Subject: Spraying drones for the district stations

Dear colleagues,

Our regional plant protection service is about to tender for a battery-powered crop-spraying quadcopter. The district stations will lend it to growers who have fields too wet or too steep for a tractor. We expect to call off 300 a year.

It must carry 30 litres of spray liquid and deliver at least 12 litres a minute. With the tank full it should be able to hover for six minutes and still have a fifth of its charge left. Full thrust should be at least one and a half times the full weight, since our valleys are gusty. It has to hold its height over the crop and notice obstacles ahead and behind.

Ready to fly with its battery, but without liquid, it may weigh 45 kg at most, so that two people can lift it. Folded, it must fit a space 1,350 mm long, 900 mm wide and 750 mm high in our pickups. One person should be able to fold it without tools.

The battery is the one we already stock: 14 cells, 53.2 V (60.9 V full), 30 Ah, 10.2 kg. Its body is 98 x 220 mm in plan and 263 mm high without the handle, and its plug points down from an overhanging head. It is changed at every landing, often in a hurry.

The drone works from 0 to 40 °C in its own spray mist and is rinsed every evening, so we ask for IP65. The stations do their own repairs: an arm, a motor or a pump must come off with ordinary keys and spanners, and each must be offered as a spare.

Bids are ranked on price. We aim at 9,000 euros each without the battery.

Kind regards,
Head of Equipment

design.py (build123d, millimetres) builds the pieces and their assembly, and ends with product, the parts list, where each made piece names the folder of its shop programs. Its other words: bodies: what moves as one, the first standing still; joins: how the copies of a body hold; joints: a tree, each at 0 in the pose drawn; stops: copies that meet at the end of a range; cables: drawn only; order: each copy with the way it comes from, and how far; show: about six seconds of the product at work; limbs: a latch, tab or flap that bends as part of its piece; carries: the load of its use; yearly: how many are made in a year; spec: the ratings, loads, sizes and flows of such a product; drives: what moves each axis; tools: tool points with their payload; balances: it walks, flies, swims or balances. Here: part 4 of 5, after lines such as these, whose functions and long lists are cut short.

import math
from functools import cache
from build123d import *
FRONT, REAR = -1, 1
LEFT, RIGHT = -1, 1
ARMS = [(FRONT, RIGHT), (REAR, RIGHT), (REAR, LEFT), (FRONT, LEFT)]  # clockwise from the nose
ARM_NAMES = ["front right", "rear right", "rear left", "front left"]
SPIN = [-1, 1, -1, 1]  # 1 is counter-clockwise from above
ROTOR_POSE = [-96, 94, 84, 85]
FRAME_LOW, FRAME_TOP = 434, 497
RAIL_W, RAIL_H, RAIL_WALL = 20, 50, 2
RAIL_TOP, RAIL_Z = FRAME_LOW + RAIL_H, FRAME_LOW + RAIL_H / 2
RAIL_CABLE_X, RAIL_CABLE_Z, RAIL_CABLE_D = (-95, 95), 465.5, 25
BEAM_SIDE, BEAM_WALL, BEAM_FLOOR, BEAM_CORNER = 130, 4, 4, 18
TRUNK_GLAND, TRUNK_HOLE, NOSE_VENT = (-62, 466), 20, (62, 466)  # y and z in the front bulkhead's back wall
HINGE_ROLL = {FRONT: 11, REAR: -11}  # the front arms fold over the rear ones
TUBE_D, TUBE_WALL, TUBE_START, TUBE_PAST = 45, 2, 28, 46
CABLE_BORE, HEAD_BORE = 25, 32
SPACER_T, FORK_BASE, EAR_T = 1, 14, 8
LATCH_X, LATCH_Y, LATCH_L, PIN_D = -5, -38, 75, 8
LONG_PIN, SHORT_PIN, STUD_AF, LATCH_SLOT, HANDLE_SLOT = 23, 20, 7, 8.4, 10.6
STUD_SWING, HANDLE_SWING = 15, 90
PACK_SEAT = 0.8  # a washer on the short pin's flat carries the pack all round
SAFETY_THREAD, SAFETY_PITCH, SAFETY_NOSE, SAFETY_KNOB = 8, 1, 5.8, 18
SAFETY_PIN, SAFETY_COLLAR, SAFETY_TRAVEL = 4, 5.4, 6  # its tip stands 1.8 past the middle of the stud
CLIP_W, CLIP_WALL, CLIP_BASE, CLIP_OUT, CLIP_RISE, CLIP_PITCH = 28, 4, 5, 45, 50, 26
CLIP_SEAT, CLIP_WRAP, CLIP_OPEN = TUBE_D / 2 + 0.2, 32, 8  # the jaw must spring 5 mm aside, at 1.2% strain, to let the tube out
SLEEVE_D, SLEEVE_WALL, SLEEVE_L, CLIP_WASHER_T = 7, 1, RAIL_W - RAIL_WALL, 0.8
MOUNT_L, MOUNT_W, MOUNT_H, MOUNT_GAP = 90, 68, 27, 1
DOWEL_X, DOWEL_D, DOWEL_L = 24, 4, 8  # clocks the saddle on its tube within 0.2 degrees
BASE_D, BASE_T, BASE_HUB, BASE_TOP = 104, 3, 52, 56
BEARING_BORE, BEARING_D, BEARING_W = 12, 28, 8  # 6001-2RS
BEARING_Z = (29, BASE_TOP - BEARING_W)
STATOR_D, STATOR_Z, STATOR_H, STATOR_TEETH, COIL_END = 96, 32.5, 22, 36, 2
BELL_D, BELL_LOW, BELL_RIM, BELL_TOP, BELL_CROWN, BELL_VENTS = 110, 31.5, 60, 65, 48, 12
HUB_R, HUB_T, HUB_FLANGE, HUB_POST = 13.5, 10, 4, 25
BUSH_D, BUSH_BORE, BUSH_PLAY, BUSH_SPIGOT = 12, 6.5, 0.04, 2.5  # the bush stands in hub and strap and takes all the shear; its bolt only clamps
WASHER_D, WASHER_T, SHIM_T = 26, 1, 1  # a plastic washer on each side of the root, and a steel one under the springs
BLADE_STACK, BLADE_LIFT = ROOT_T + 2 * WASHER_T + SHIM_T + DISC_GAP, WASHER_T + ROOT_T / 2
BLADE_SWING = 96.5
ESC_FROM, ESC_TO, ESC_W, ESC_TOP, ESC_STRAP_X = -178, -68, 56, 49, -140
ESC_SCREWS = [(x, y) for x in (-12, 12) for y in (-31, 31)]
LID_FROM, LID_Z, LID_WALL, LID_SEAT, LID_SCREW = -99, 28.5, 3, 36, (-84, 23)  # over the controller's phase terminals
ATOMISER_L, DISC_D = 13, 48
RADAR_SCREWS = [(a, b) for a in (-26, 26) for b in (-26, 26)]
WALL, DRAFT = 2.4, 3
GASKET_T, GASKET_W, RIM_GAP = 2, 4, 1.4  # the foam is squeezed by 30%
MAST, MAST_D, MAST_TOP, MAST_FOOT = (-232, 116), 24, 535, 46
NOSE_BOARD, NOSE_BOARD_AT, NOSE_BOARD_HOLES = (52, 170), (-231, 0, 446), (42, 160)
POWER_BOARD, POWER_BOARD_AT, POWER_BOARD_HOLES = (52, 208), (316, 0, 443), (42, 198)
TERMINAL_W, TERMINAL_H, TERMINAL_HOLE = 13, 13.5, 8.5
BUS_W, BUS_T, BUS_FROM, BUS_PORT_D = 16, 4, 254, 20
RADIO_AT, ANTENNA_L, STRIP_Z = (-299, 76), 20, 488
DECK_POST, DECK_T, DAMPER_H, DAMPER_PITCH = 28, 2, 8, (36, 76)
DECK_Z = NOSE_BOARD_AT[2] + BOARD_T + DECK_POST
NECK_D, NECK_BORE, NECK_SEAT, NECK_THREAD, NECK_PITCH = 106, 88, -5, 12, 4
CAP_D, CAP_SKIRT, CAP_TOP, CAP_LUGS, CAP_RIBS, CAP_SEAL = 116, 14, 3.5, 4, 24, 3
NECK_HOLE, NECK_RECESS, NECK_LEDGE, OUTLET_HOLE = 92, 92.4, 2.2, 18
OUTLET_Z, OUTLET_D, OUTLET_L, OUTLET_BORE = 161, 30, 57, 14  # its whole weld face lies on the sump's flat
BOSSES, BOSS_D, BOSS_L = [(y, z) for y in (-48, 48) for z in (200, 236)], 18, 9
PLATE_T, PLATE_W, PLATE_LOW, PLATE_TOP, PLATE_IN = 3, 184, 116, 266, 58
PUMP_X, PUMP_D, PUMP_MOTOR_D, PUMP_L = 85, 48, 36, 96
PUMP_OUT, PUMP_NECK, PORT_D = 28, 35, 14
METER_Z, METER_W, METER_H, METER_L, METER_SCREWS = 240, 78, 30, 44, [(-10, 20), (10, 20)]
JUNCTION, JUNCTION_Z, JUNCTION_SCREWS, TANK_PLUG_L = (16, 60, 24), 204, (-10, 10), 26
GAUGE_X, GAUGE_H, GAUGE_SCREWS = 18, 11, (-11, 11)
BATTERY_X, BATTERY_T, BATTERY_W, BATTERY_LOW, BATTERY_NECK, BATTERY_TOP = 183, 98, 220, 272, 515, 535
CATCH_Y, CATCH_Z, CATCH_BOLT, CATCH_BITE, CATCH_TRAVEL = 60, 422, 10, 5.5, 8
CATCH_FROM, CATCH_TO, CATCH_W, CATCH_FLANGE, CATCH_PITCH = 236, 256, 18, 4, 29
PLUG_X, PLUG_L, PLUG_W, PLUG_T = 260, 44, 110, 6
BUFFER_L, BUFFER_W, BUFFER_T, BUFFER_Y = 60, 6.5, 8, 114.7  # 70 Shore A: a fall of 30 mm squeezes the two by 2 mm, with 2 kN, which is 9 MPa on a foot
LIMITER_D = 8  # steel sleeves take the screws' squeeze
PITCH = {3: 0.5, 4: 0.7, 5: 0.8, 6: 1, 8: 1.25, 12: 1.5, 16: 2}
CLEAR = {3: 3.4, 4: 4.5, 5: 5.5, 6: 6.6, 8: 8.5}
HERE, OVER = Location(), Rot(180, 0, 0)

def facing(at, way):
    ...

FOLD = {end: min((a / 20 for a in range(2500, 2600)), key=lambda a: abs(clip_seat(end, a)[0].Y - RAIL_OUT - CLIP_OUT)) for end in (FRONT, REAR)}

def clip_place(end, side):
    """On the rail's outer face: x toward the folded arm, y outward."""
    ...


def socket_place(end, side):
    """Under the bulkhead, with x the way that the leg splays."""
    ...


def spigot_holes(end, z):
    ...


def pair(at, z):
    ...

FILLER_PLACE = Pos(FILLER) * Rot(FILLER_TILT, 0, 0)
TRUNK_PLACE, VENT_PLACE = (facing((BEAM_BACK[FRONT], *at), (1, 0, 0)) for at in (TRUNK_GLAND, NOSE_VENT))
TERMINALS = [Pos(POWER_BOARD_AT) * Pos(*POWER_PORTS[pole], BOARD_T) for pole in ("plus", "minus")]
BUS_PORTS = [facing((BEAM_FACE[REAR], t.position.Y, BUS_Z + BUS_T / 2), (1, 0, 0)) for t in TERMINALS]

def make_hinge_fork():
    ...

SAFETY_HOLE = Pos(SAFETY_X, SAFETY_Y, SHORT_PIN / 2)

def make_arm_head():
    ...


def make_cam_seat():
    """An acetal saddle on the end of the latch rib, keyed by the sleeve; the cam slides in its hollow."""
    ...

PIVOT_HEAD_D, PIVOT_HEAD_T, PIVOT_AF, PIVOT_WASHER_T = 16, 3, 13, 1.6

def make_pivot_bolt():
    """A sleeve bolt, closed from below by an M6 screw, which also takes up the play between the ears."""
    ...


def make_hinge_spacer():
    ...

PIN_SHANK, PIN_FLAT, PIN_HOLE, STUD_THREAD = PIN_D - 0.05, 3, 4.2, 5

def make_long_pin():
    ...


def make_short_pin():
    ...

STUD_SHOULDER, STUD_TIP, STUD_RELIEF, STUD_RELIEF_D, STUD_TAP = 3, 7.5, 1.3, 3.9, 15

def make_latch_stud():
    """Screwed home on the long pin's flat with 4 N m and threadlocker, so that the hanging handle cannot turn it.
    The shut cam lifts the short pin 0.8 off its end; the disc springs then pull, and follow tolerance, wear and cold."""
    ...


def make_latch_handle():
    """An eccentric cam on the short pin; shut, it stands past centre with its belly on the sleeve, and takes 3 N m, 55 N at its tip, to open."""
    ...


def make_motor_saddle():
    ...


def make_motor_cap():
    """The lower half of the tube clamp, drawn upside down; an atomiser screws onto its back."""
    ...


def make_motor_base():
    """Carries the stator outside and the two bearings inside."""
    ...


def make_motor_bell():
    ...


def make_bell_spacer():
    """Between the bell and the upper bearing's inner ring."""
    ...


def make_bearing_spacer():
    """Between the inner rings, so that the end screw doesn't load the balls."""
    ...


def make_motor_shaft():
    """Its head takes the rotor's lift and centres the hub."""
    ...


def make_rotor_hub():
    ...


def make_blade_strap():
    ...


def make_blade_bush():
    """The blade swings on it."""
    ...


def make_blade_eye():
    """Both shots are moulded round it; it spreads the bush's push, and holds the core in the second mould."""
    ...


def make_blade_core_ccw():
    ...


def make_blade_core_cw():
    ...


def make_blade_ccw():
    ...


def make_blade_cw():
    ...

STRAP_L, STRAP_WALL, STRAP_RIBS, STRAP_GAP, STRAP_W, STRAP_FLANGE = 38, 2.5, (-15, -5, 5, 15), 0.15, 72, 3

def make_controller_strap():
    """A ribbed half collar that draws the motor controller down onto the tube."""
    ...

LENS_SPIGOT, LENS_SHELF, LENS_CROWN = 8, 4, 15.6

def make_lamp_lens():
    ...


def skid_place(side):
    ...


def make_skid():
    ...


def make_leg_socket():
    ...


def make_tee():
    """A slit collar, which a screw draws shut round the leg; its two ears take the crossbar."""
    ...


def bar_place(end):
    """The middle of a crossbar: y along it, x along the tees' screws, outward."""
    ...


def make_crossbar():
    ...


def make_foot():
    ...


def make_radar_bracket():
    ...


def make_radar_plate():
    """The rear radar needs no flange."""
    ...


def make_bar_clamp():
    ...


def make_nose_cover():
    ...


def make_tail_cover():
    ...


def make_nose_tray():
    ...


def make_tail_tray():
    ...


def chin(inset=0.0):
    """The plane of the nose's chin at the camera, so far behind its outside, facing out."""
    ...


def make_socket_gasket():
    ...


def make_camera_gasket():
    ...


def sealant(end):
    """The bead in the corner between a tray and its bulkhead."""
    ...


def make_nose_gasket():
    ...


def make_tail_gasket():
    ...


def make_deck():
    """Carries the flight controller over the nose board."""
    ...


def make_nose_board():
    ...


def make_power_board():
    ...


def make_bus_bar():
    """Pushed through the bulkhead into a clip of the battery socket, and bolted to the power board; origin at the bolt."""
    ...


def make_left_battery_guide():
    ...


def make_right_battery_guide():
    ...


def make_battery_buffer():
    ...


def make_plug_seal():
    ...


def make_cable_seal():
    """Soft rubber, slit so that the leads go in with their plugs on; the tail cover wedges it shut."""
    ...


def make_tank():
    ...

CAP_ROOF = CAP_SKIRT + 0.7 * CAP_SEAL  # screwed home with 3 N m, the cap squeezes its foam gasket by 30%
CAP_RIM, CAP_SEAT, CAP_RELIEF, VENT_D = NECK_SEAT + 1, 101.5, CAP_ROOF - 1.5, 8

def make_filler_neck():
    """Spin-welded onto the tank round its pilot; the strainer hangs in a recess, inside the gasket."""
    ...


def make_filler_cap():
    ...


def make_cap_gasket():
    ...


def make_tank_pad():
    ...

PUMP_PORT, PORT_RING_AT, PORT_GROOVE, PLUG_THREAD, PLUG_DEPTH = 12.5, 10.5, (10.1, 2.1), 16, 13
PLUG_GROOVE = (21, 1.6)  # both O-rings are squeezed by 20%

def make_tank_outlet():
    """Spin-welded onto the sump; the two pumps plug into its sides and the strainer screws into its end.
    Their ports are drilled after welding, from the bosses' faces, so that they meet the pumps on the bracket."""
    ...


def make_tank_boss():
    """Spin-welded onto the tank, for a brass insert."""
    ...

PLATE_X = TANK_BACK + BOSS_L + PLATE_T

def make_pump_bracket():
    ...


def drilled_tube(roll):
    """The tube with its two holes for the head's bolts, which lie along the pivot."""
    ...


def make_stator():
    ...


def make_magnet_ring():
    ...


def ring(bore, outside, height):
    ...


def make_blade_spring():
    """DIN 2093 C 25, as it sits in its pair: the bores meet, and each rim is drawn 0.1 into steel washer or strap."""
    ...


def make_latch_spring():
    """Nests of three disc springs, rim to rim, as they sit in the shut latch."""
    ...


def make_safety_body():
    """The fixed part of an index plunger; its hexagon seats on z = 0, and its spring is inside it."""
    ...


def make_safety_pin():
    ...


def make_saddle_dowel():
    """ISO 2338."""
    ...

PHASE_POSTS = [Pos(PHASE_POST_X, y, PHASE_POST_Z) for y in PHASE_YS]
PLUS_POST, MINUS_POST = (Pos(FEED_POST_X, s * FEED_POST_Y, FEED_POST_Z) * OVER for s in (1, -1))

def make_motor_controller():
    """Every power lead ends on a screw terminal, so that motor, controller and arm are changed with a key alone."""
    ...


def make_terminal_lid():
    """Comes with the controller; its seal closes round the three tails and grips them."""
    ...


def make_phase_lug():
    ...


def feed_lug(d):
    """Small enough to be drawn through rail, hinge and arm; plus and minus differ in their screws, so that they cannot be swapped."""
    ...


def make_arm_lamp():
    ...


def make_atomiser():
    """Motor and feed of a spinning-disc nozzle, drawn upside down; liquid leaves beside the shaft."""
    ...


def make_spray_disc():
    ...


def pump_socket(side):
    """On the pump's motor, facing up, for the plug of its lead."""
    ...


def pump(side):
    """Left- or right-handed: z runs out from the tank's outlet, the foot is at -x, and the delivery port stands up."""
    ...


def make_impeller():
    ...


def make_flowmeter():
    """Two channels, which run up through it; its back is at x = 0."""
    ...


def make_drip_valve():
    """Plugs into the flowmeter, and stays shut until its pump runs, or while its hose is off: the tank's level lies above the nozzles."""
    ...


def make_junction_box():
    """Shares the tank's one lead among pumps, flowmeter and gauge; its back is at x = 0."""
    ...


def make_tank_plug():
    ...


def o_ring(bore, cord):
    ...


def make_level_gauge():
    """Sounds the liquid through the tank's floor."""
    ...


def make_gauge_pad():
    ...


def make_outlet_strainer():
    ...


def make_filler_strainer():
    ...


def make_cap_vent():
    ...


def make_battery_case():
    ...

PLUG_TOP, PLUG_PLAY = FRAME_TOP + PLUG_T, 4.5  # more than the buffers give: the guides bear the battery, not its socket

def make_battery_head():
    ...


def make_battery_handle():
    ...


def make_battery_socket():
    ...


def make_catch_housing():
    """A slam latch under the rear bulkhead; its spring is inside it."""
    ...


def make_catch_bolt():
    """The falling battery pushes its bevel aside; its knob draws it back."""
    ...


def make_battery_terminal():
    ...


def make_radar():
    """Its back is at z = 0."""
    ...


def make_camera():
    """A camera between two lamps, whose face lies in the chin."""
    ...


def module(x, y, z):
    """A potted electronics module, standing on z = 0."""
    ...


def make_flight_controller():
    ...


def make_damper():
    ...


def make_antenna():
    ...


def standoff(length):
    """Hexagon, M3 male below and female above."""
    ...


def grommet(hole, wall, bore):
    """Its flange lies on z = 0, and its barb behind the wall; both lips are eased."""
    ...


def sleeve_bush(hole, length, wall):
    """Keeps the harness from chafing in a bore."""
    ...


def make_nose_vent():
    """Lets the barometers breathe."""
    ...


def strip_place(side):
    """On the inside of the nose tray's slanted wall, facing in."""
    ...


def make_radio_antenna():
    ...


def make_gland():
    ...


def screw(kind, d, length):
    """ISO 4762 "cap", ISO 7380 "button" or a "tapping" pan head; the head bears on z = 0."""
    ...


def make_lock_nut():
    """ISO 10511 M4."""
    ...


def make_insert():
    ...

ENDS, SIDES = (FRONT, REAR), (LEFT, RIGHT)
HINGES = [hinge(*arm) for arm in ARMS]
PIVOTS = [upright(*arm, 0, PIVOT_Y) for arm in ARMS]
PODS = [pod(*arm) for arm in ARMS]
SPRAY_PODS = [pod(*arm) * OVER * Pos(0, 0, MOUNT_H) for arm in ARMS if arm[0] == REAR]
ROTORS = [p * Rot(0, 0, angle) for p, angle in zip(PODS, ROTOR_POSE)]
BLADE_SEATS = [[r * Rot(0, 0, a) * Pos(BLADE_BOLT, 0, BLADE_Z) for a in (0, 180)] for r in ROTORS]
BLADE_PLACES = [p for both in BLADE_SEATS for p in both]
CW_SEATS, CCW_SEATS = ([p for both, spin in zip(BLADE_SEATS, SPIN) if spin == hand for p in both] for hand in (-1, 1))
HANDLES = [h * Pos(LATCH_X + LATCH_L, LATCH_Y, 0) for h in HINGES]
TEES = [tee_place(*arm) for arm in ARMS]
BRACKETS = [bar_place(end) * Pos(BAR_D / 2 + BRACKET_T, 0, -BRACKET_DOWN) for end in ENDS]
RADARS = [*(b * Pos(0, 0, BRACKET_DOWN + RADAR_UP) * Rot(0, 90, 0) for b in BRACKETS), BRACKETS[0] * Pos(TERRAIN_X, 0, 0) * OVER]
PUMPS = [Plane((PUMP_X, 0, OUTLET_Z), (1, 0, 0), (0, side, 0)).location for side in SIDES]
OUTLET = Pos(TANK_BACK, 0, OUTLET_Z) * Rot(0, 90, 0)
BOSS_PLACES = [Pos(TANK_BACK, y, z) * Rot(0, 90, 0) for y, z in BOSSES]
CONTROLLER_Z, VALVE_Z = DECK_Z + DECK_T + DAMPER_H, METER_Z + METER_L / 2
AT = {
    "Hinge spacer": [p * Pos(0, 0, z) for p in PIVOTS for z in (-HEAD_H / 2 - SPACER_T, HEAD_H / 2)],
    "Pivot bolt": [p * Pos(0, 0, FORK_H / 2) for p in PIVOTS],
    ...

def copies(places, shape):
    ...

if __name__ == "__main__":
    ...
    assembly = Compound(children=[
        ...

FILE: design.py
        *copies(AT["Rail grommet"], grommet(RAIL_CABLE_D, RAIL_WALL, RAIL_CABLE_D - 4)),  # Rail grommet
        *copies(AT["Clip washer"], ring(4.3, 9, CLIP_WASHER_T)),  # Clip washer
        *copies(AT["Mid screw"], screw("cap", 4, 35)),  # Mid screw
        *copies(AT["Clip screw"], screw("cap", 4, 35)),  # Clip screw
        *copies(AT["Clip nut"], make_lock_nut()),  # Clip nut
        *copies(HINGES, make_hinge_fork()),  # Hinge fork
        *copies(AT["Fork screw"], screw("cap", 6, 20)),  # Fork screw
        *copies(AT["Cable bush"], sleeve_bush(CABLE_BORE, FORK_BASE, 1)),  # Cable bush
        *copies(AT["Hinge spacer"], make_hinge_spacer()),  # Hinge spacer
        *copies(AT["Pivot bolt"], make_pivot_bolt()),  # Pivot bolt
        *copies(AT["Pivot washer"], ring(6.4, 18, PIVOT_WASHER_T)),  # Pivot washer
        *copies(AT["Pivot screw"], screw("button", 6, 12)),  # Pivot screw
        *copies(AT["Long pin"], make_long_pin()),  # Long pin
        *copies(AT["Latch stud"], make_latch_stud()),  # Latch stud
        *copies(HANDLES, make_short_pin()),  # Short pin
        *copies(AT["Latch O-ring"], o_ring(6, 1)),  # Latch O-ring
        *copies(AT["Latch washer"], ring(4.3, 9, PACK_SEAT)),  # Latch washer
        *copies(AT["Latch spring"], make_latch_spring()),  # Latch spring
        *copies(AT["Latch screw"], screw("cap", 4, 35)),  # Latch screw
        *copies(HANDLES, make_latch_handle()),  # Latch handle
        *copies(HINGES, make_arm_head()),  # Arm head
        *copies(AT["Safety body"], make_safety_body()),  # Safety body
        *copies(AT["Safety body"], make_safety_pin()),  # Safety pin
        *copies(HINGES, make_cam_seat()),  # Cam seat
        *copies(AT["Seat screw"], screw("button", 3, 10)),  # Seat screw
        *copies(AT["Head bush"], sleeve_bush(HEAD_BORE, TUBE_START, 1.5)),  # Head bush
        *copies(AT["Head bolt"], screw("cap", 4, 60)),  # Head bolt
        *copies(AT["Head nut"], make_lock_nut()),  # Head nut
        *copies(PODS[:2], drilled_tube(-HINGE_ROLL[FRONT])),  # Right arm tube
        *copies(PODS[2:], drilled_tube(HINGE_ROLL[FRONT])),  # Left arm tube
        *copies(PODS, make_motor_saddle()),  # Motor saddle
        *copies([p * Pos(DOWEL_X, 0, MOUNT_H - DOWEL_L - 0.2) for p in PODS], make_saddle_dowel()),  # Saddle dowel
        *copies([p * OVER for p in PODS], make_motor_cap()),  # Motor cap
        *copies(AT["Clamp screw"], screw("cap", 5, 20)),  # Clamp screw
        *copies(PODS, make_motor_base()),  # Motor base
        *copies(AT["Motor screw"], screw("button", 4, 12)),  # Motor screw
        *copies(PODS, make_stator()),  # Stator
        *copies(AT["Bearing"], ring(17.7, BEARING_D, BEARING_W)),  # Bearing outer ring
        *copies(AT["Bearing"], ring(BEARING_BORE, 17.1, BEARING_W)),  # Bearing inner ring
        *copies(ROTORS, make_magnet_ring()),  # Magnet ring
        *copies(ROTORS, make_motor_bell()),  # Motor bell
        *copies(ROTORS, make_motor_shaft()),  # Motor shaft
        *copies([p * Pos(0, 0, BASE_TOP) for p in PODS], make_bell_spacer()),  # Bell spacer
        *copies([p * Pos(0, 0, BEARING_Z[0] + BEARING_W) for p in PODS], make_bearing_spacer()),  # Bearing spacer
        *copies([p * Pos(0, 0, BEARING_Z[0] - 1) for p in PODS], ring(5.3, 15, 1)),  # Shaft washer
        *copies(AT["Shaft screw"], screw("button", 5, 12)),  # Shaft screw
        *copies([r * Pos(0, 0, BELL_TOP) for r in ROTORS], make_rotor_hub()),  # Rotor hub
        *copies(AT["Hub screw"], screw("cap", 4, 10)),  # Hub screw
        *copies([p * Pos(0, 0, -BLADE_LIFT - BUSH_SPIGOT) for p in BLADE_PLACES], make_blade_bush()),  # Blade bush
        *copies(AT["Blade washer"], ring(BUSH_D + 0.2, WASHER_D, WASHER_T)),  # Blade washer
        *copies([p * Pos(0, 0, BLADE_LIFT) for p in BLADE_PLACES], ring(BUSH_D + 0.1, WASHER_D + 1, SHIM_T)),  # Blade shim
        *copies(AT["Blade spring"], make_blade_spring()),  # Blade spring
        *copies(BLADE_PLACES, make_blade_eye()),  # Blade eye
        *copies(CW_SEATS, make_blade_cw()),  # Blade CW
        *copies(CCW_SEATS, make_blade_ccw()),  # Blade CCW
        *copies(CW_SEATS, make_blade_core_cw()),  # Blade core CW
        *copies(CCW_SEATS, make_blade_core_ccw()),  # Blade core CCW
        *copies([r * Pos(0, 0, BELL_TOP + HUB_T + BLADE_STACK) for r in ROTORS], make_blade_strap()),  # Blade strap
        *copies(AT["Blade bolt"], screw("button", 6, 35)),  # Blade bolt
        *copies(PODS, make_motor_controller()),  # Motor controller
        *copies(AT["Phase lug"], make_phase_lug()),  # Phase lug
        *copies(AT["Phase screw"], screw("button", 4, 8)),  # Phase screw
        *copies(PODS, make_terminal_lid()),  # Terminal lid
        *copies(AT["Lid screw"], screw("button", 3, 14)),  # Lid screw
        *copies([p * PLUS_POST for p in PODS], feed_lug(5)),  # Plus lug
        *copies(AT["Plus screw"], screw("button", 5, 8)),  # Plus screw
        *copies([p * MINUS_POST for p in PODS], feed_lug(4)),  # Minus lug
        *copies(AT["Minus screw"], screw("button", 4, 8)),  # Minus screw
        *copies([p * Pos(ESC_STRAP_X, 0, 0) for p in PODS], make_controller_strap()),  # Controller strap
        *copies(AT["Strap screw"], screw("cap", 3, 10)),  # Strap screw
        *copies(AT["Lamp lens"], make_lamp_lens()),  # Lamp lens
        *copies([p * Pos(0, 0, LENS_SHELF) for p in AT["Lamp lens"]], make_arm_lamp()),  # Arm lamp
        *copies(SPRAY_PODS, make_atomiser()),  # Atomiser
        *copies([p * Pos(0, 0, ATOMISER_L) for p in SPRAY_PODS], make_spray_disc()),  # Spray disc
        *copies(AT["Atomiser screw"], screw("button", 3, 10)),  # Atomiser screw
        *copies([socket_place(*arm) for arm in ARMS], make_leg_socket()),  # Leg socket
        *copies(AT["Socket screw"], screw("cap", 5, 20)),  # Socket screw
        *copies([skid_place(side) for side in SIDES], make_skid()),  # Skid
        *copies(AT["Leg bolt"], screw("button", 4, 35)),  # Leg bolt
        *copies(AT["Leg nut"], make_lock_nut()),  # Leg nut
        *copies(AT["Foot"], make_foot()),  # Foot
        *copies(TEES, make_tee()),  # Tee
        *copies([bar_place(end) for end in ENDS], make_crossbar()),  # Crossbar
        *copies(AT["Pinch screw"], screw("cap", 4, 20)),  # Pinch screw
        *copies(AT["Tee screw"], screw("cap", 4, 30)),  # Tee screw
        *copies(AT["Tee nut"], make_lock_nut()),  # Tee nut
        BRACKETS[0] * make_radar_bracket(),  # Radar bracket-1
        BRACKETS[1] * make_radar_plate(),  # Radar plate-1
        *copies(AT["Bar clamp"], make_bar_clamp()),  # Bar clamp
        *copies(AT["Bracket screw"], screw("button", 4, 12)),  # Bracket screw
        *copies(RADARS, make_radar()),  # Radar
        *copies(AT["Radar screw"], screw("button", 3, 8)),  # Radar screw
        HERE * make_nose_tray(),  # Nose tray-1
        HERE * make_tail_tray(),  # Tail tray-1
        *copies(AT["Tray screw"], screw("button", 4, 8)),  # Tray screw
        Pos(0, 0, FRAME_TOP) * make_nose_gasket(),  # Nose gasket-1
        Pos(0, 0, FRAME_TOP) * make_tail_gasket(),  # Tail gasket-1
        Pos(0, 0, FRAME_TOP) * make_socket_gasket(),  # Socket gasket-1
        chin(WALL + RIM_GAP).location * make_camera_gasket(),  # Camera gasket-1
        HERE * sealant(FRONT),  # Nose sealant-1
        HERE * sealant(REAR),  # Tail sealant-1
        *copies(AT["Sealing washer"], ring(3.2, 7, 0.5)),  # Sealing washer
        HERE * make_nose_cover(),  # Nose cover-1
        HERE * make_tail_cover(),  # Tail cover-1
        *copies(AT["Cover screw"], screw("cap", 3, 10)),  # Cover screw
        *copies(AT["Post screw"], screw("tapping", 2.9, 9.5)),  # Post screw
        HERE * make_camera(),  # Camera-1
        *copies(AT["Camera screw"], screw("tapping", 2.9, 9.5)),  # Camera screw
        *copies(AT["Board standoff"], standoff(NOSE_BOARD_AT[2] - FRAME_LOW - BEAM_FLOOR)),  # Board standoff
        Pos(NOSE_BOARD_AT) * make_nose_board(),  # Nose board-1
        *copies(AT["Deck standoff"], standoff(DECK_POST)),  # Deck standoff
        Pos(NOSE_BOARD_AT[0], 0, DECK_Z) * make_deck(),  # Deck-1
        *copies(AT["Deck screw"], screw("button", 3, 6)),  # Deck screw
        *copies(AT["Damper"], make_damper()),  # Damper
        *copies(AT["Damper screw"], screw("button", 3, 5)),  # Damper screw
        Pos(NOSE_BOARD_AT[0], 0, CONTROLLER_Z) * make_flight_controller(),  # Flight controller-1
        Pos(RADIO_AT[0], -RADIO_AT[1], FRAME_LOW) * module(36, 48, 16),  # Radio-1
        Pos(*RADIO_AT, FRAME_LOW) * module(36, 48, 20),  # Satellite receiver-1
        *copies(pair(MAST, MAST_TOP - WALL), make_antenna()),  # Satellite antenna
        *copies(AT["Gland"], make_gland()),  # Gland
        *copies([strip_place(side) for side in SIDES], make_radio_antenna()),  # Radio antenna
        TRUNK_PLACE * grommet(TRUNK_HOLE, BEAM_WALL, 6),  # Grommet-1
        VENT_PLACE * make_nose_vent(),  # Nose vent-1
        Pos(POWER_BOARD_AT) * make_power_board(),  # Power board-1
        *copies(AT["Board screw"], screw("tapping", 2.9, 9.5)),  # Board screw
        Pos(PLUG_X, 0, FRAME_TOP) * make_battery_socket(),  # Battery socket-1
        Pos(PLUG_X, 0, PLUG_TOP) * make_plug_seal(),  # Plug seal-1
        *copies(AT["Plug screw"], screw("button", 4, 14)),  # Plug screw
        *copies(BUS_PORTS, grommet(BUS_PORT_D, 2 * BEAM_WALL, BUS_W + 1)),  # Bus bush
        *copies([t * Pos(0, 0, TERMINAL_H) for t in TERMINALS], make_bus_bar()),  # Bus bar
        *copies(TERMINALS, make_battery_terminal()),  # Battery terminal
        *copies(AT["Terminal screw"], screw("cap", 8, 12)),  # Terminal screw
        HERE * make_catch_housing(),  # Catch housing-1
        HERE * make_catch_bolt(),  # Catch bolt-1
        *copies(AT["Catch screw"], screw("button", 4, 10)),  # Catch screw
        HERE * make_left_battery_guide(),  # Left battery guide-1
        HERE * make_right_battery_guide(),  # Right battery guide-1
        *copies(pair((BATTERY_X, BUFFER_Y), BATTERY_NECK), make_battery_buffer()),  # Battery buffer
        *copies(spigot_holes(REAR, RAIL_TOP), ring(CLEAR[5], LIMITER_D, WALL)),  # Guide sleeve
        *copies(AT["Guide screw"], screw("button", 5, 14)),  # Guide screw
        *copies(AT["Cable seal"], make_cable_seal()),  # Cable seal
        HERE * make_battery_case(),  # Battery case-1
        HERE * make_battery_head(),  # Battery head-1
        Pos(BATTERY_X, 0, BATTERY_TOP) * make_battery_handle(),  # Battery handle-1
        *copies(AT["Tank pad"], make_tank_pad()),  # Tank pad
        HERE * make_tank(),  # Tank-1
        FILLER_PLACE * make_filler_neck(),  # Filler neck-1
        FILLER_PLACE * Pos(0, 0, CAP_SKIRT - NECK_LEDGE) * make_filler_strainer(),  # Filler strainer-1
        FILLER_PLACE * Pos(0, 0, CAP_ROOF - CAP_SEAL) * make_cap_gasket(),  # Cap gasket-1
        FILLER_PLACE * make_filler_cap(),  # Filler cap-1
        FILLER_PLACE * Pos(0, 0, CAP_ROOF + CAP_TOP) * make_cap_vent(),  # Cap vent-1
        OUTLET * make_tank_outlet(),  # Tank outlet-1
        OUTLET * Pos(0, 0, OUTLET_L) * make_outlet_strainer(),  # Outlet strainer-1
        *copies(BOSS_PLACES, make_tank_boss()),  # Tank boss
        *copies([p * Pos(0, 0, BOSS_L) for p in BOSS_PLACES], make_insert()),  # Tank insert
        Pos(PLATE_X, 0, PLATE_LOW) * make_pump_bracket(),  # Pump bracket-1
        *copies(AT["Boss screw"], screw("button", 4, 8)),  # Boss screw
        PUMPS[0] * pump(LEFT),  # Left pump-1
        PUMPS[1] * pump(RIGHT),  # Right pump-1
        *copies(PUMPS, make_impeller()),  # Impeller
        Pos(PLATE_X, 0, METER_Z) * make_flowmeter(),  # Flowmeter-1
        *copies(AT["Meter screw"], screw("button", 3, 6)),  # Meter screw
        Pos(PLATE_X, 0, JUNCTION_Z) * make_junction_box(),  # Junction box-1
        facing((PLATE_X + JUNCTION[0], 0, JUNCTION_Z), (1, 0, 0)) * make_tank_plug(),  # Tank plug-1
        *copies([p * pump_socket(side) for p, side in zip(PUMPS, SIDES)], make_tank_plug()),  # Pump plug
        *copies(pair((PUMP_X, PUMP_OUT), VALVE_Z), make_drip_valve()),  # Drip valve
        *copies([p * Pos(0, 0, PORT_RING_AT) for p in PUMPS], o_ring(10, 1.5)),  # Pump O-ring
        OUTLET * Pos(0, 0, OUTLET_L - PLUG_GROOVE[1] / 2) * o_ring(16, 2),  # Strainer O-ring-1
        Pos(GAUGE_X, 0, PLATE_LOW + PLATE_T) * make_level_gauge(),  # Level gauge-1
        Pos(GAUGE_X, 0, PLATE_LOW + PLATE_T + GAUGE_H) * make_gauge_pad(),  # Gauge pad-1
        *copies(AT["Pump screw"], screw("button", 3, 8)),  # Pump screw
        *copies(AT["Sensor screw"], screw("button", 3, 8)),  # Sensor screw
    ])


# ---------------------------------------------------------------- the product

def one(name, number=1):
    return f"{name}-{number}"


def some(name, count, first=1):
    return [one(name, k) for k in range(first, first + count)]


def of(name, index, each=1):
    """The copies that belong to that arm, end or side."""
    return some(name, each, index * each + 1)


def xyz(place, *point):
    return [round(v, 3) for v in (place * Pos(*(point or (0, 0, 0)))).position]


def way(place, *direction):
    return [round(v, 6) for v in (place * Pos(*(direction or (0, 0, 1)))).position - place.position]


def made(folder, material, finish, **more):
    return {"folder": folder, "material": material, "finish": finish, **more}


def bought(name, finish, material=None, grams=None, **more):
    return {"bought": name, "finish": finish, **({"material": material, "grams": grams} if material else {}), **more}


def tapped(d, places, depth):
    return [{"male": False, "d": d, "pitch": PITCH[d], "from": xyz(p), "to": xyz(p, 0, 0, -depth)} for p in places]


def stud(d, start, stop, pitch=None):
    return [{"male": True, "d": d, "pitch": pitch or PITCH[d], "from": [0, 0, start], "to": [0, 0, stop]}]


def put(names, source=(0, 0, 1), travel=60, **more):
    return {"put": [names] if isinstance(names, str) else names, "from": list(source), "travel": travel, **more}


def drive_in(name, index=0, each=None, travel=30):
    """Screws and nuts, each along its own axis; those that share one go in one step."""
    each, steps = each or len(AT[name]), {}
    for copy, place in zip(of(name, index, each), AT[name][index * each:]):
        steps.setdefault(tuple(round(v, 4) + 0.0 for v in way(place)), []).append(copy)
    return [put(names, source, travel) for source, names in steps.items()]


AL, HARD_AL, SECTION, SHEET, STAINLESS = "aluminium 6061-T6", "aluminium 7075-T6", "aluminium 6063-T6", "aluminium 5052-H32", "stainless steel 303"
TOUGH = "alloy steel 42CrMo4"  # bar as sold, quenched and tempered to 900 MPa yield
BLADE_RESIN = "PPS-GF40"  # as stiff and strong as the carbon-filled nylon of such blades, and it stays so when warm and wet
BLACK, DARK, GUNMETAL, SLATE, BLACK_PLASTIC = "#26272a anodised", "#3b3c3f anodised", "#5c5d61 anodised", "#8f93a8 plastic", "#222326 plastic"
MOTOR, PUMP_UNIT, ATOMISER_UNIT = ("frameless outrunner motor kit 9622, 100 KV, 14S, 88 A, 6.6 kW peak, 8 AWG tails, windings thinly coated with resin, slots open",
                                   "brushless pump motor with impeller and driver 53 V 60 W, 8 L/min, 8 mm push-in outlet, M12 socket",
                                   "brushless atomiser motor with spray disc and driver 53 V 60 W, barb for 8 x 6 hose")
SAFETY_UNIT = "index plunger M8 x 1, pin 4, travel 6, 4 to 10 N, no rest position, with threadlocker"
CATCH_UNIT = "spring latch with flange, 10 mm square bevelled bolt, 8 mm stroke, 12 N, knob with rest position"
BATTERY_UNIT = "smart lithium battery 14S 53.2 V 30 Ah with protection, thermistor, fuse, CAN and power button"
SCREWS = {
    "ISO7380 M5x12": ["Rail screw", "Shaft screw"], "ISO4762 M4x35": ["Mid screw", "Clip screw"], "ISO4762 M4x30": ["Tee screw"],
    "ISO10511 M4x0.7": ["Clip nut", "Head nut", "Leg nut", "Tee nut"], "ISO7380 M6x12": ["Pivot screw"], "ISO4762 M4x60": ["Head bolt"], "ISO4762 M4x20": ["Pinch screw"],
    "ISO4762 M5x20": ["Clamp screw", "Socket screw"], "ISO7380 M4x12": ["Motor screw", "Bracket screw"], "ISO4762 M4x10": ["Hub screw"],
    "ISO4762 M3x10": ["Strap screw", "Cover screw"], "ISO7380 M3x10": ["Atomiser screw", "Seat screw"], "ISO7380 M4x35": ["Leg bolt"],
    "ISO7380 M4x8": ["Tray screw", "Boss screw", "Phase screw", "Minus screw"], "ISO7380 M5x8": ["Plus screw"], "ISO7380 M3x14": ["Lid screw"],
    "ISO7380 M3x8": ["Radar screw", "Pump screw", "Sensor screw"], "TAPPING 2.9x9.5": ["Post screw", "Camera screw", "Board screw"],
    "ISO7380 M3x6": ["Deck screw", "Meter screw"], "ISO7380 M3x5": ["Damper screw"], "ISO7380 M4x14": ["Plug screw"], "ISO7380 M5x14": ["Guide screw"],
    "ISO7380 M4x10": ["Catch screw"], "ISO4762 M8x12": ["Terminal screw"]}
# These bear on ASA or go into PC or ABS, which a liquid lock would crack: they are bought with a nylon patch on the thread (DIN 267-28) and fitted dry
PATCHED = ("Tray screw", "Cover screw", "Guide screw", "Radar screw", "Sensor screw")

PIECES = {
    "Front bulkhead": made("front_bulkhead", AL, DARK),
    "Rear bulkhead": made("rear_bulkhead", AL, DARK),
    "Left rail": made("left_rail", AL, DARK),

    "Right rail": made("right_rail", AL, DARK),
    "Mid member": made("mid_member", AL, DARK),
    "Rail sleeve": made("rail_sleeve", AL, "aluminium"),
    "Arm clip": made("arm_clip", "acetal (POM)", BLACK_PLASTIC),
    "Hinge fork": made("hinge_fork", HARD_AL, BLACK),
    "Arm head": made("arm_head", AL, DARK, threads=[{"male": False, "d": SAFETY_THREAD, "pitch": SAFETY_PITCH, "from": xyz(SAFETY_HOLE), "to": xyz(SAFETY_HOLE, 0, 0, -SHORT_PIN)}]),
    "Hinge spacer": made("hinge_spacer", "acetal (POM)", BLACK_PLASTIC),
    "Pivot bolt": made("pivot_bolt", TOUGH, "zinc steel"),
    "Long pin": made("long_pin", TOUGH, "zinc steel", threads=tapped(STUD_THREAD, [Pos(STUD_SHOULDER, 0, 0) * Rot(0, 90, 0)], STUD_SHOULDER + PIN_D / 2)),
    "Short pin": made("short_pin", TOUGH, "zinc steel"),
    "Latch stud": made("latch_stud", TOUGH, "zinc steel", threads=stud(STUD_THREAD, -STUD_RELIEF, -STUD_TIP)),
    "Latch handle": made("latch_handle", HARD_AL, BLACK),
    "Motor saddle": made("motor_saddle", SECTION, BLACK),
    "Motor cap": made("motor_cap", SECTION, BLACK),
    "Motor base": made("motor_base", AL, BLACK),
    "Motor bell": made("motor_bell", AL, GUNMETAL),
    "Motor shaft": made("motor_shaft", STAINLESS, "stainless steel"),
    "Bell spacer": made("bell_spacer", STAINLESS, "stainless steel"),
    "Bearing spacer": made("bearing_spacer", STAINLESS, "stainless steel"),
    "Rotor hub": made("rotor_hub", HARD_AL, BLACK),
    "Blade strap": made("blade_strap", HARD_AL, DARK),
    "Blade bush": made("blade_bush", STAINLESS, "stainless steel"),
    "Blade CW": made("blade_cw", BLADE_RESIN, "#46474a plastic"),
    "Blade CCW": made("blade_ccw", BLADE_RESIN, "#46474a plastic"),
    "Controller strap": made("controller_strap", "PA6-GF30", BLACK_PLASTIC),
    "Lamp lens": made("lamp_lens", "PC", "clear"),
    "Leg socket": made("leg_socket", AL, BLACK),
    "Skid": made("skid", AL, GUNMETAL),
    "Foot": made("foot", "rubber EPDM", "black rubber"),
    "Tee": made("tee", SECTION, BLACK),
    "Crossbar": made("crossbar", AL, DARK),
    "Radar bracket": made("radar_bracket", SHEET, BLACK),
    "Radar plate": made("radar_plate", SHEET, BLACK),
    "Bar clamp": made("bar_clamp", SECTION, BLACK),
    "Nose tray": made("nose_tray", "ASA", "#787b90 plastic"),
    "Tail tray": made("tail_tray", "ASA", "#787b90 plastic"),
    "Nose cover": made("nose_cover", "ASA", SLATE),
    "Tail cover": made("tail_cover", "ASA", SLATE),
    "Nose gasket": made("nose_gasket", "foam", "black rubber"),
    "Tail gasket": made("tail_gasket", "foam", "black rubber"),
    "Socket gasket": made("socket_gasket", "foam", "black rubber"),
    "Camera gasket": made("camera_gasket", "foam", "black rubber"),
    "Nose board": made("nose_board", "FR4", "green plastic"),
    "Power board": made("power_board", "FR4", "green plastic"),
    "Deck": made("deck", SHEET, "aluminium"),
    "Left battery guide": made("left_battery_guide", "ASA", "#cfcfcd plastic"),
    "Right battery guide": made("right_battery_guide", "ASA", "#cfcfcd plastic"),
    "Cable seal": made("cable_seal", "rubber EPDM", "black rubber"),
    "Tank pad": made("tank_pad", "rubber EPDM", "black rubber"),
    "Tank": made("tank", "HDPE", "#e6e6e4 plastic"),
    "Filler neck": made("filler_neck", "HDPE", "#e6e6e4 plastic", threads=stud(NECK_D, CAP_SKIRT, CAP_SKIRT - NECK_THREAD, NECK_PITCH)),
    "Filler cap": made("filler_cap", "PP", "#38393b plastic", threads=[{"male": False, "d": NECK_D, "pitch": NECK_PITCH, "from": [0, 0, CAP_RIM], "to": [0, 0, CAP_SKIRT]}]),
    "Cap gasket": made("cap_gasket", "foam", "black rubber"),
    "Tank outlet": made("tank_outlet", "HDPE", BLACK_PLASTIC),
    "Tank boss": made("tank_boss", "HDPE", "#e6e6e4 plastic"),
    "Pump bracket": made("pump_bracket", SHEET, BLACK),
    "Cam seat": made("cam_seat", "acetal (POM)", BLACK_PLASTIC),
    "Bus bar": made("bus_bar", "copper", "tin"),
    "Blade core CW": made("blade_core_cw", BLADE_RESIN, "#46474a plastic"),
    "Blade core CCW": made("blade_core_ccw", BLADE_RESIN, "#46474a plastic"),
    "Blade eye": made("blade_eye", "phosphor bronze", "bronze"),
    "Battery buffer": made("battery_buffer", "rubber EPDM", "#a9a9a7 rubber"),
    "Plug seal": made("plug_seal", "foam", "black rubber"),
    **{name: {"bought": f"{size} A2" + (" with nylon patch" if name in PATCHED else " with threadlocker") * size.startswith(("ISO4762", "ISO7380")), "finish": "stainless steel"}
       for size, names in SCREWS.items() for name in names},
    "Fork screw": {"bought": "ISO4762 M6x20 12.9 zinc flake with threadlocker", "finish": "zinc steel"},
    "Blade bolt": {"bought": "ISO7380 M6x35 10.9 zinc flake with threadlocker", "finish": "zinc steel"},
    "Latch screw": {"bought": "ISO4762 M4x35 A4-80 with threadlocker", "finish": "stainless steel"},
    "Latch spring": bought("pack of 24 stainless disc springs 10 x 4.2 x 0.6, nested in threes, free length 16.4, 1.15 kN at 15.2, greased", "stainless steel", "stainless spring steel 301", 7.4),
    "Safety body": bought(SAFETY_UNIT, "zinc steel", "free-cutting steel 11SMnPb30", 4, threads=stud(SAFETY_THREAD, 0, -SAFETY_NOSE, SAFETY_PITCH)),
    "Safety pin": bought(SAFETY_UNIT, BLACK_PLASTIC, "stainless steel 303", 5),
    "Latch O-ring": {"bought": "ORING 6x1", "material": "rubber NBR"},
    **dict.fromkeys(("Clip washer", "Latch washer"), {"bought": "ISO7089 M4", "finish": "stainless steel"}),
    "Pivot washer": bought("large washer ISO7093 M6, 18 x 1.6", "stainless steel", "stainless steel 304", 2.8),
    "Sealing washer": {"bought": "NYLON M3"},
    **{f"{side} arm tube": bought("carbon fibre tube 45 x 41, twill, cut and drilled", "#404144 plastic", "carbon fibre", 305) for side in ("Left", "Right")},
    "Stator": bought(MOTOR, "copper", "electrical steel M270-35A", 830),
    "Magnet ring": bought(MOTOR, "steel", "mild steel S235", 250),
    "Bearing outer ring": {"bought": "BEARING 6001"},
    "Bearing inner ring": {"bought": "BEARING 6001"},
    "Shaft washer": bought("large washer ISO7093 M5, 15 x 1", "stainless steel", "stainless steel 304", 1.2),
    "Blade washer": bought("acetal thrust washer 12.2 x 26 x 1, ground to 0.05", "white plastic", "acetal (POM)", 0.6),
    "Blade shim": bought("stainless shim washer 12.1 x 27 x 1", "stainless steel", "stainless spring steel 301", 3.6),
    "Blade spring": bought("stainless disc spring DIN 2093 25 x 12.2 x 0.7, free height 1.6, 510 N at 1.1", "stainless steel", "stainless spring steel 301", 2.1, flexible=True),
    "Motor controller": bought("potted FOC motor controller 14S, 100 A, 150 A peak, CAN, screw terminals for battery and phases, sealing pad", GUNMETAL, "aluminium A380", 380,
                               threads=[*tapped(3, [*(Pos(ESC_STRAP_X + x, y, STRAP_GAP) * OVER for x, y in ESC_SCREWS), *pair(LID_SCREW, LID_Z)], 8),
                                        *tapped(4, [*PHASE_POSTS, MINUS_POST], 7.5), *tapped(5, [PLUS_POST], 7.5)]),
    "Terminal lid": bought("terminal lid of the motor controller, with silicone seal for three 8 AWG leads, IP67", GUNMETAL, "PA6-GF30 V0", 25),
    "Phase lug": bought("tinned tube lug 10 mm2, M4, straight, crimped and sleeved", "tin", "copper", 3),
    **{f"{pole} lug": bought(f"tinned tube lug 10 mm2, M{d}, right-angled, crimped and sleeved", "tin", "copper", 3) for pole, d in (("Plus", 5), ("Minus", 4))},
    "Saddle dowel": {"bought": "ISO2338 4x8", "finish": "stainless steel"},
    "Arm lamp": bought("LED navigation lamp module 12 V 1 W", "white plastic", "FR4", 6),
    "Atomiser": bought(ATOMISER_UNIT, DARK, AL, 150),
    "Spray disc": bought(ATOMISER_UNIT, "#b9b9b7 plastic", "acetal (POM)", 14),
    "Radar": bought("millimetre-wave radar module 12 V 2 W, CAN, IP67", BLACK_PLASTIC, "PC", 110, threads=tapped(3, [Pos(x, y, 0) * OVER for x, y in RADAR_SCREWS], 7)),
    "Camera": bought("FPV camera with two LED lamps 12 V 9 W, Ethernet, IP67", BLACK_PLASTIC, AL, 85),
    "Flight controller": bought("agricultural flight controller 5 V 3 W, three inertial units, two barometers", GUNMETAL, AL, 110),
    "Radio": bought("2.4 GHz control and video radio 12 V 4 W, Ethernet", BLACK_PLASTIC, "ABS", 50),
    "Radio antenna": bought("self-adhesive 2.4 GHz strip antenna 44 x 10", BLACK_PLASTIC, "FR4", 1),
    "Satellite receiver": bought("dual-antenna RTK satellite receiver 12 V 2 W", BLACK_PLASTIC, "ABS", 60),
    "Satellite antenna": bought("helical satellite antenna 16 x 20", BLACK_PLASTIC, "ABS", 12),
    "Damper": bought("rubber buffer mount 8 x 8 M3, two tapped holes", "black rubber", "rubber NR", 2, threads=tapped(3, [Pos(0, 0, DAMPER_H), OVER], 3.5)),
    "Board standoff": bought("hexagon standoff M3 x 8, male and female", "brass", "brass C360", 1.6, threads=tapped(3, [Pos(0, 0, 8)], 6) + stud(3, 0, -4)),
    "Deck standoff": bought("hexagon standoff M3 x 28, male and female", "brass", "brass C360", 6, threads=tapped(3, [Pos(0, 0, DECK_POST)], 6) + stud(3, 0, -6)),
    "Grommet": bought("slit rubber grommet for a 20 mm hole in a 4 mm wall, bore 6", "black rubber", "rubber EPDM", 3),
    "Rail grommet": bought("rubber grommet for a 25 mm hole in a 2 mm wall, bore 21", "black rubber", "rubber EPDM", 1),
    "Bus bush": bought("rubber grommet for a 20 mm hole in an 8 mm wall, bore 17", "black rubber", "rubber EPDM", 1),
    "Head bush": bought("rubber sleeve grommet for a 32 mm hole, 28 long", "black rubber", "rubber EPDM", 6),
    "Nose vent": bought("membrane vent plug M12 x 1.5, IP67", BLACK_PLASTIC, "PA6", 2, threads=stud(12, 0, -6)),
    "Guide sleeve": bought("compression limiter 5.5 x 8 x 2.4", "stainless steel", "stainless steel 304", 0.5),
    "Cable bush": bought("rubber sleeve grommet for a 25 mm hole, 14 long", "black rubber", "rubber EPDM", 2),
    **{f"{end} sealant": bought("bead of polyurethane sealant", "black rubber", "rubber PU", 6) for end in ("Nose", "Tail")},
    "Gland": {"bought": "GLAND M12", "finish": BLACK_PLASTIC},
    "Battery socket": bought("blade socket for smart battery with four data pins and two bus bar clips, 70 V 300 A, 600 A peak", BLACK_PLASTIC, "PA6-GF30 V0", 220),
    "Battery terminal": bought("solder-in power terminal M8, 350 A, 600 A peak", "tin", "brass C360", 15, threads=tapped(8, [Pos(0, 0, TERMINAL_H)], 11)),
    "Catch housing": bought(CATCH_UNIT, BLACK, AL, 22),
    "Catch bolt": bought(CATCH_UNIT, "stainless steel", "stainless steel 303", 24),
    "Battery case": bought(BATTERY_UNIT, "#565869 plastic", "PC-ABS V0", 9400),
    "Battery head": bought(BATTERY_UNIT, "#e4e4e2 plastic", "PC-ABS V0", 680),
    "Battery handle": bought(BATTERY_UNIT, "#4a4b4e plastic", "PA6-GF30", 120),
    "Filler strainer": bought("filler strainer basket 87 mm, 40 mesh", "white plastic", "PP", 22),
    "Cap vent": bought("push-in breather valve 8 mm", "#38393b plastic", "rubber EPDM", 1),
    "Outlet strainer": bought("thimble strainer on an M16 plug, 50 mesh", BLACK_PLASTIC, "PP", 8, threads=stud(16, 0, -12, 2)),
    "Tank insert": {"bought": "INSERT M4x6"},
    **{f"{side} pump": bought(PUMP_UNIT, DARK, "PPS-GF40", 330,
                              threads=[{"male": False, "d": 12, "pitch": 1, "from": xyz(pump_socket(hand)), "to": xyz(pump_socket(hand), 0, 0, -9)}])
       for side, hand in (("Left", LEFT), ("Right", RIGHT))},
    "Impeller": bought(PUMP_UNIT, "white plastic", "PPS-GF40", 30),
    "Flowmeter": bought("two-channel electromagnetic flowmeter 12 V 1 W, 8 mm push-in ports", BLACK_PLASTIC, "PP", 120),
    "Drip valve": bought("anti-drip check valve, opens at 0.1 bar, 8 mm stem to 8 mm push-in", BLACK_PLASTIC, "PP", 9),
    "Junction box": bought("potted junction box, M12 inlet and four tails, 63 V 4 A, IP67", BLACK_PLASTIC, "PA6-GF30", 40,
                           threads=[*tapped(3, [facing((0, y, 0), (-1, 0, 0)) for y in JUNCTION_SCREWS], 7),
                                    {"male": False, "d": 12, "pitch": 1, "from": [JUNCTION[0], 0, 0], "to": [JUNCTION[0] - 9, 0, 0]}]),
    "Tank plug": bought("keyed M12 cable plug, five poles, 63 V 4 A, IP67", BLACK_PLASTIC, "PA6-GF30", 14, threads=stud(12, 0, -8, 1)),
    "Pump plug": bought("keyed M12 cable plug, four poles, 63 V 4 A, IP67", BLACK_PLASTIC, "PA6-GF30", 14, threads=stud(12, 0, -8, 1)),
    "Pump O-ring": {"bought": "ORING 10x1.5", "material": "rubber FKM"},
    "Strainer O-ring": {"bought": "ORING 16x2", "material": "rubber FKM"},
    "Gauge pad": bought("self-adhesive silicone gel couplant pad 28 x 6, 40 Shore 00", "#d8d8d4 rubber", "silicone", 4),
    "Level gauge": bought("ultrasonic level gauge 12 V 0.5 W", BLACK_PLASTIC, "ABS", 30, threads=tapped(3, [Pos(0, y, 0) * OVER for y in GAUGE_SCREWS], 8)),
}

TUBES = [*some("Right arm tube", 2), *some("Left arm tube", 2)]
BLADE_COPIES, CORE_COPIES = ([of(f"{piece} {'CCW' if spin > 0 else 'CW'}", k // 2, 2) for k, spin in enumerate(SPIN)] for piece in ("Blade", "Blade core"))
SPRAYERS = {k: n for n, k in enumerate(k for k, arm in enumerate(ARMS) if arm[0] == REAR)}
SIDE_NAMES = ["left", "right"]
STOWED, BLADE_FOLD = 165, 90  # the folded blades point back along their arm, and a little outboard
ASIDE = {FRONT: 0, REAR: 30}  # the rear blades stand so much further out until the front arms have passed over them
PARKED = [1080 + (-end * side * STOWED - 90 - pose) * spin % 360 for (end, side), pose, spin in zip(ARMS, ROTOR_POSE, SPIN)]
STOPPED = [parked + end * side * ASIDE[end] * spin for (end, side), parked, spin in zip(ARMS, PARKED, SPIN)]
BODIES, JOINS, JOINTS, STOPS, DRIVES, LIMBS = {"frame": []}, [], [], [], [], []


def freed(name):
    """The stud leaves or enters its groove only while the safety pin is pulled: a latch that is shut is always barred, and a slack one still holds the arm."""
    return {f"{name} latch": HANDLE_SWING, f"{name} safety": SAFETY_TRAVEL}


def opened(name):
    """The latch holds the open arm and the clip the folded one; the tube itself presses the clip's jaw aside"""
    return {**freed(name), f"{name} latch swing": STUD_SWING, f"{name} clip": CLIP_OPEN}


def before_fold(end, side):
    """On each side the rear arm folds first, with its blades side by side, and the front arm follows over it."""
    k = ARMS.index((REAR, side))
    rear = ARM_NAMES[k]
    ready = {**opened(rear), f"{rear} blade 1": BLADE_FOLD, f"{rear} blade 2": -BLADE_FOLD, f"{rear} rotor": STOPPED[k] % 360}
    return ready if end == REAR else {**ready, f"{rear} fold": FOLD[REAR], **opened(ARM_NAMES[ARMS.index((end, side))])}


for k, (name, (end, side)) in enumerate(zip(ARM_NAMES, ARMS)):
    def own(piece):
        return one(piece, k + 1)

    arm, rotor, link, handle = (f"{name} {what}" for what in ("arm", "rotor", "stud", "handle"))
    BODIES[arm] = [TUBES[k], *map(own, ("Arm head", "Cam seat", "Seat screw", "Head bush", "Motor saddle", "Motor cap", "Motor base", "Stator", "Motor controller", "Controller strap", "Lamp lens", "Arm lamp")),
                   *map(own, ("Safety body", "Saddle dowel", "Terminal lid", "Plus lug", "Plus screw", "Minus lug", "Minus screw")),
                   *of("Phase lug", k, 3), *of("Phase screw", k, 3), *of("Lid screw", k, 2),
                   *of("Head bolt", k, 2), *of("Head nut", k, 2), *of("Clamp screw", k, 4), *of("Motor screw", k, 4), *of("Strap screw", k, 4), *of("Bearing outer ring", k, 2)]
    BODIES[rotor] = [*map(own, ("Motor bell", "Magnet ring", "Motor shaft", "Bell spacer", "Bearing spacer", "Shaft washer", "Shaft screw", "Rotor hub", "Blade strap")),
                     *of("Bearing inner ring", k, 2), *of("Hub screw", k, 4), *of("Blade bush", k, 2), *of("Blade washer", k, 4), *of("Blade shim", k, 2), *of("Blade spring", k, 4), *of("Blade bolt", k, 2)]
    BODIES[link] = [*map(own, ("Latch stud", "Long pin", "Short pin", "Latch washer", "Latch spring", "Latch screw")), *of("Latch O-ring", k, 2)]
    BODIES[handle], BODIES[f"{name} safety pin"] = [own("Latch handle")], [own("Safety pin")]
    JOINS += [[TUBES[k], own("Arm head"), "glue"], [own("Motor saddle"), TUBES[k], "clamp"], [own("Motor cap"), TUBES[k], "clamp"],
              [own("Controller strap"), TUBES[k], "clamp"], [own("Motor controller"), TUBES[k], "clamp"], [own("Stator"), own("Motor base"), "glue"],
              [own("Magnet ring"), own("Motor bell"), "glue"], [own("Motor shaft"), own("Motor bell"), "press"], [own("Lamp lens"), TUBES[k], "glue"],
              [own("Arm lamp"), own("Lamp lens"), "glue"], [own("Cable bush"), own("Hinge fork"), "press"], [own("Head bush"), own("Arm head"), "press"],
              [own("Saddle dowel"), own("Motor saddle"), "press"], [own("Latch stud"), own("Long pin"), "glue"],
              *([ring_, own("Motor base"), "glue"] for ring_ in of("Bearing outer ring", k, 2)),
              *([ring_, own("Motor shaft"), "press"] for ring_ in of("Bearing inner ring", k, 2)), [own("Tee"), one("Skid", 1 + (side > 0)), "clamp"]]
    LIMBS += [{"name": f"{name} clip", "of": own("Arm clip"), "box": [[CLIP_RISE + 2, CLIP_OUT - 30, -CLIP_W], [CLIP_RISE + 30, CLIP_OUT + 25, CLIP_W]],
               "at": xyz(clip_place(end, side), CLIP_RISE + 2, CLIP_OUT - CLIP_SEAT - CLIP_WALL / 2, 0), "axis": way(clip_place(end, side), 0, 0, -1), "range": [0, CLIP_OPEN]}]
    JOINTS += [
        {"name": f"{name} fold", "type": "hinge", "on": "frame", "moves": arm, "at": xyz(PIVOTS[k]), "axis": way(HINGES[k]), "range": [0, FOLD[end]],
         "after": before_fold(end, side), "holds_by": [own("Latch handle"), own("Cam seat")]},
        {"name": f"{name} latch swing", "type": "hinge", "on": "frame", "moves": link, "at": xyz(AT["Long pin"][k]), "axis": way(HINGES[k], 0, 0, -1),
         "range": [0, STUD_SWING], "after": freed(name), "holds_by": [own("Latch handle"), own("Cam seat")]},
        {"name": f"{name} safety", "type": "slide", "on": arm, "moves": f"{name} safety pin", "at": xyz(AT["Safety body"][k]), "axis": way(AT["Safety body"][k]),
         "range": [0, SAFETY_TRAVEL], "holds_by": [own("Safety body"), own("Safety pin")]},
        {"name": f"{name} latch", "type": "hinge", "on": link, "moves": handle, "at": xyz(HANDLES[k]), "axis": way(HINGES[k], 0, 0, -1), "range": [0, HANDLE_SWING],
         "holds_by": [own("Latch handle"), own("Cam seat")]},
        {"name": rotor, "type": "hinge", "on": arm, "moves": rotor, "at": xyz(PODS[k], 0, 0, STATOR_Z), "axis": way(PODS[k], 0, 0, SPIN[k])}]
    STOPS += [{"joint": f"{name} fold", "at": 0, "between": [own("Arm head"), own("Hinge fork")]},
              {"joint": f"{name} fold", "at": FOLD[end], "between": [TUBES[k], own("Arm clip")]},
              {"joint": f"{name} latch swing", "at": STUD_SWING, "between": [own("Latch stud"), own("Hinge fork")]},
              *({"joint": f"{name} safety", "at": at, "between": [own("Safety pin"), own("Safety body")]} for at in (0, SAFETY_TRAVEL)),
              {"joint": f"{name} latch", "at": 0, "between": [own("Latch handle"), own("Arm head")]},
              {"joint": f"{name} latch", "at": HANDLE_SWING, "between": [own("Latch handle"), own("Latch stud")]}]
    # 100 KV gives 0.095 N m an ampere: 88 A rated, 150 A peak. Hover at 70 kg asks 7.5 N m at 2,900 rpm, level flight at 20 degrees 8.0 N m, and the
    # short lift at 90 kg 9.6 N m; full throttle gives 320 N at 4,000 rpm, 14 N m and 46 V
    DRIVES += [{"joint": rotor, "by": [own("Stator"), own("Magnet ring")], "rated": 8.4, "peak": 14, "speed": 24300}]
    for n, (copy, core, seat) in enumerate(zip(BLADE_COPIES[k], CORE_COPIES[k], BLADE_SEATS[k])):
        eye = one("Blade eye", 2 * k + n + 1)
        BODIES[f"{name} blade {n + 1}"] = [copy, core, eye]
        JOINS += [[copy, core, "overmould"], [core, eye, "overmould"], [copy, eye, "overmould"]]
        JOINTS += [{"name": f"{name} blade {n + 1}", "type": "hinge", "on": rotor, "moves": f"{name} blade {n + 1}", "at": xyz(seat), "axis": way(seat),
                    "range": [-BLADE_SWING, BLADE_SWING], "holds_by": [one("Blade washer", 4 * k + 2 * n + 2), copy]}]
    if k in SPRAYERS:
        n, disc = SPRAYERS[k], f"{name} spray disc"
        BODIES[arm] += [one("Atomiser", n + 1), *of("Atomiser screw", n, 4)]
        BODIES[disc] = [one("Spray disc", n + 1)]
        JOINTS += [{"name": disc, "type": "hinge", "on": arm, "moves": disc, "at": xyz(SPRAY_PODS[n], 0, 0, ATOMISER_L), "axis": way(SPRAY_PODS[n])}]
        DRIVES += [{"joint": disc, "by": [one("Atomiser", n + 1), one("Spray disc", n + 1)], "rated": 0.03, "peak": 0.08, "speed": 96000}]

for n, name in enumerate(SIDE_NAMES):
    BODIES[f"{name} impeller"] = [one("Impeller", n + 1)]
    JOINTS += [{"name": f"{name} pump", "type": "hinge", "on": "frame", "moves": f"{name} impeller", "at": xyz(PUMPS[n], 0, 0, 45), "axis": way(PUMPS[n])}]
    DRIVES += [{"joint": f"{name} pump", "by": [f"{name.title()} pump-1", one("Impeller", n + 1)], "rated": 0.05, "peak": 0.1, "speed": 54000}]
    JOINS += [*([pad, f"{name.title()} rail-1", "glue"] for pad in of("Tank pad", n, 2)), *(["Tank-1", pad, "rests"] for pad in of("Tank pad", n, 2)),
              *([foot, one("Skid", n + 1), "press"] for foot in of("Foot", n, 2)), [one("Satellite antenna", n + 1), "Nose cover-1", "glue"],
              [one("Drip valve", n + 1), "Flowmeter-1", "press"],  # its collet bites on the spigot
              [one("Cable seal", n + 1), "Rear bulkhead-1", "glue"], [one("Cable bush", len(ARMS) + n + 1), "Mid member-1", "press"],
              *([f"{name.title()} rail-1", f"{end} bulkhead-1", "glue"] for end in ("Front", "Rear")),
              [one("Battery buffer", n + 1), f"{name.title()} battery guide-1", "glue"],
              [one("Radio antenna", n + 1), "Nose tray-1", "glue"], [one("Battery terminal", n + 1), "Power board-1", "solder"]]

BATTERY = ["Battery case-1", "Battery head-1", "Battery handle-1"]
BODIES["battery"], BODIES["catch"], BODIES["cap"] = BATTERY, ["Catch bolt-1"], ["Filler cap-1", "Cap gasket-1", "Cap vent-1"]
STOPS += [{"joint": "battery catch", "at": at, "between": ["Catch bolt-1", "Catch housing-1"]} for at in (0, CATCH_TRAVEL)]
# The battery drops in until its catch snaps; the tank stands between its lugs, and lifts out once its plug and two hoses are off
JOINTS += [{"name": "battery catch", "type": "slide", "on": "frame", "moves": "catch", "at": [CATCH_FROM, CATCH_Y, CATCH_Z], "axis": [1, 0, 0], "range": [0, CATCH_TRAVEL],
            "holds_by": ["Catch housing-1", "Catch bolt-1"]},
           {"name": "battery", "type": "slide", "on": "frame", "moves": "battery", "at": [BATTERY_X, 0, BATTERY_NECK], "axis": [0, 0, 1], "range": [0, 280], "comes_out": True,
            "after": {"battery catch": CATCH_TRAVEL}, "holds_by": ["Catch bolt-1", "Battery case-1"]},
           {"name": "filler cap", "type": "screw", "on": "frame", "moves": "cap", "at": xyz(FILLER_PLACE), "axis": way(FILLER_PLACE), "pitch": NECK_PITCH,
            "range": [0, 360 * (CAP_SKIRT - CAP_RIM) / NECK_PITCH], "comes_out": True}]
JOINS += [["Tank outlet-1", "Tank-1", "weld"], ["Filler neck-1", "Tank-1", "weld"], *([boss, "Tank-1", "weld"] for boss in some("Tank boss", 4)),
          *([insert, boss, "press"] for insert, boss in zip(some("Tank insert", 4), some("Tank boss", 4))),  # knurled and set hot
          ["Cap vent-1", "Filler cap-1", "press"], ["Cap gasket-1", "Filler cap-1", "press"], ["Filler strainer-1", "Filler neck-1", "rests"],
          ["Radio-1", "Nose tray-1", "glue"], ["Satellite receiver-1", "Nose tray-1", "glue"],  # foam tape
          ["Nose gasket-1", "Nose tray-1", "glue"], ["Tail gasket-1", "Tail tray-1", "glue"], ["Socket gasket-1", "Rear bulkhead-1", "glue"],
          ["Gauge pad-1", "Level gauge-1", "glue"], ["Plug seal-1", "Battery socket-1", "glue"],
          ["Camera gasket-1", "Camera-1", "glue"], ["Nose sealant-1", "Nose tray-1", "glue"], ["Tail sealant-1", "Tail tray-1", "glue"]]
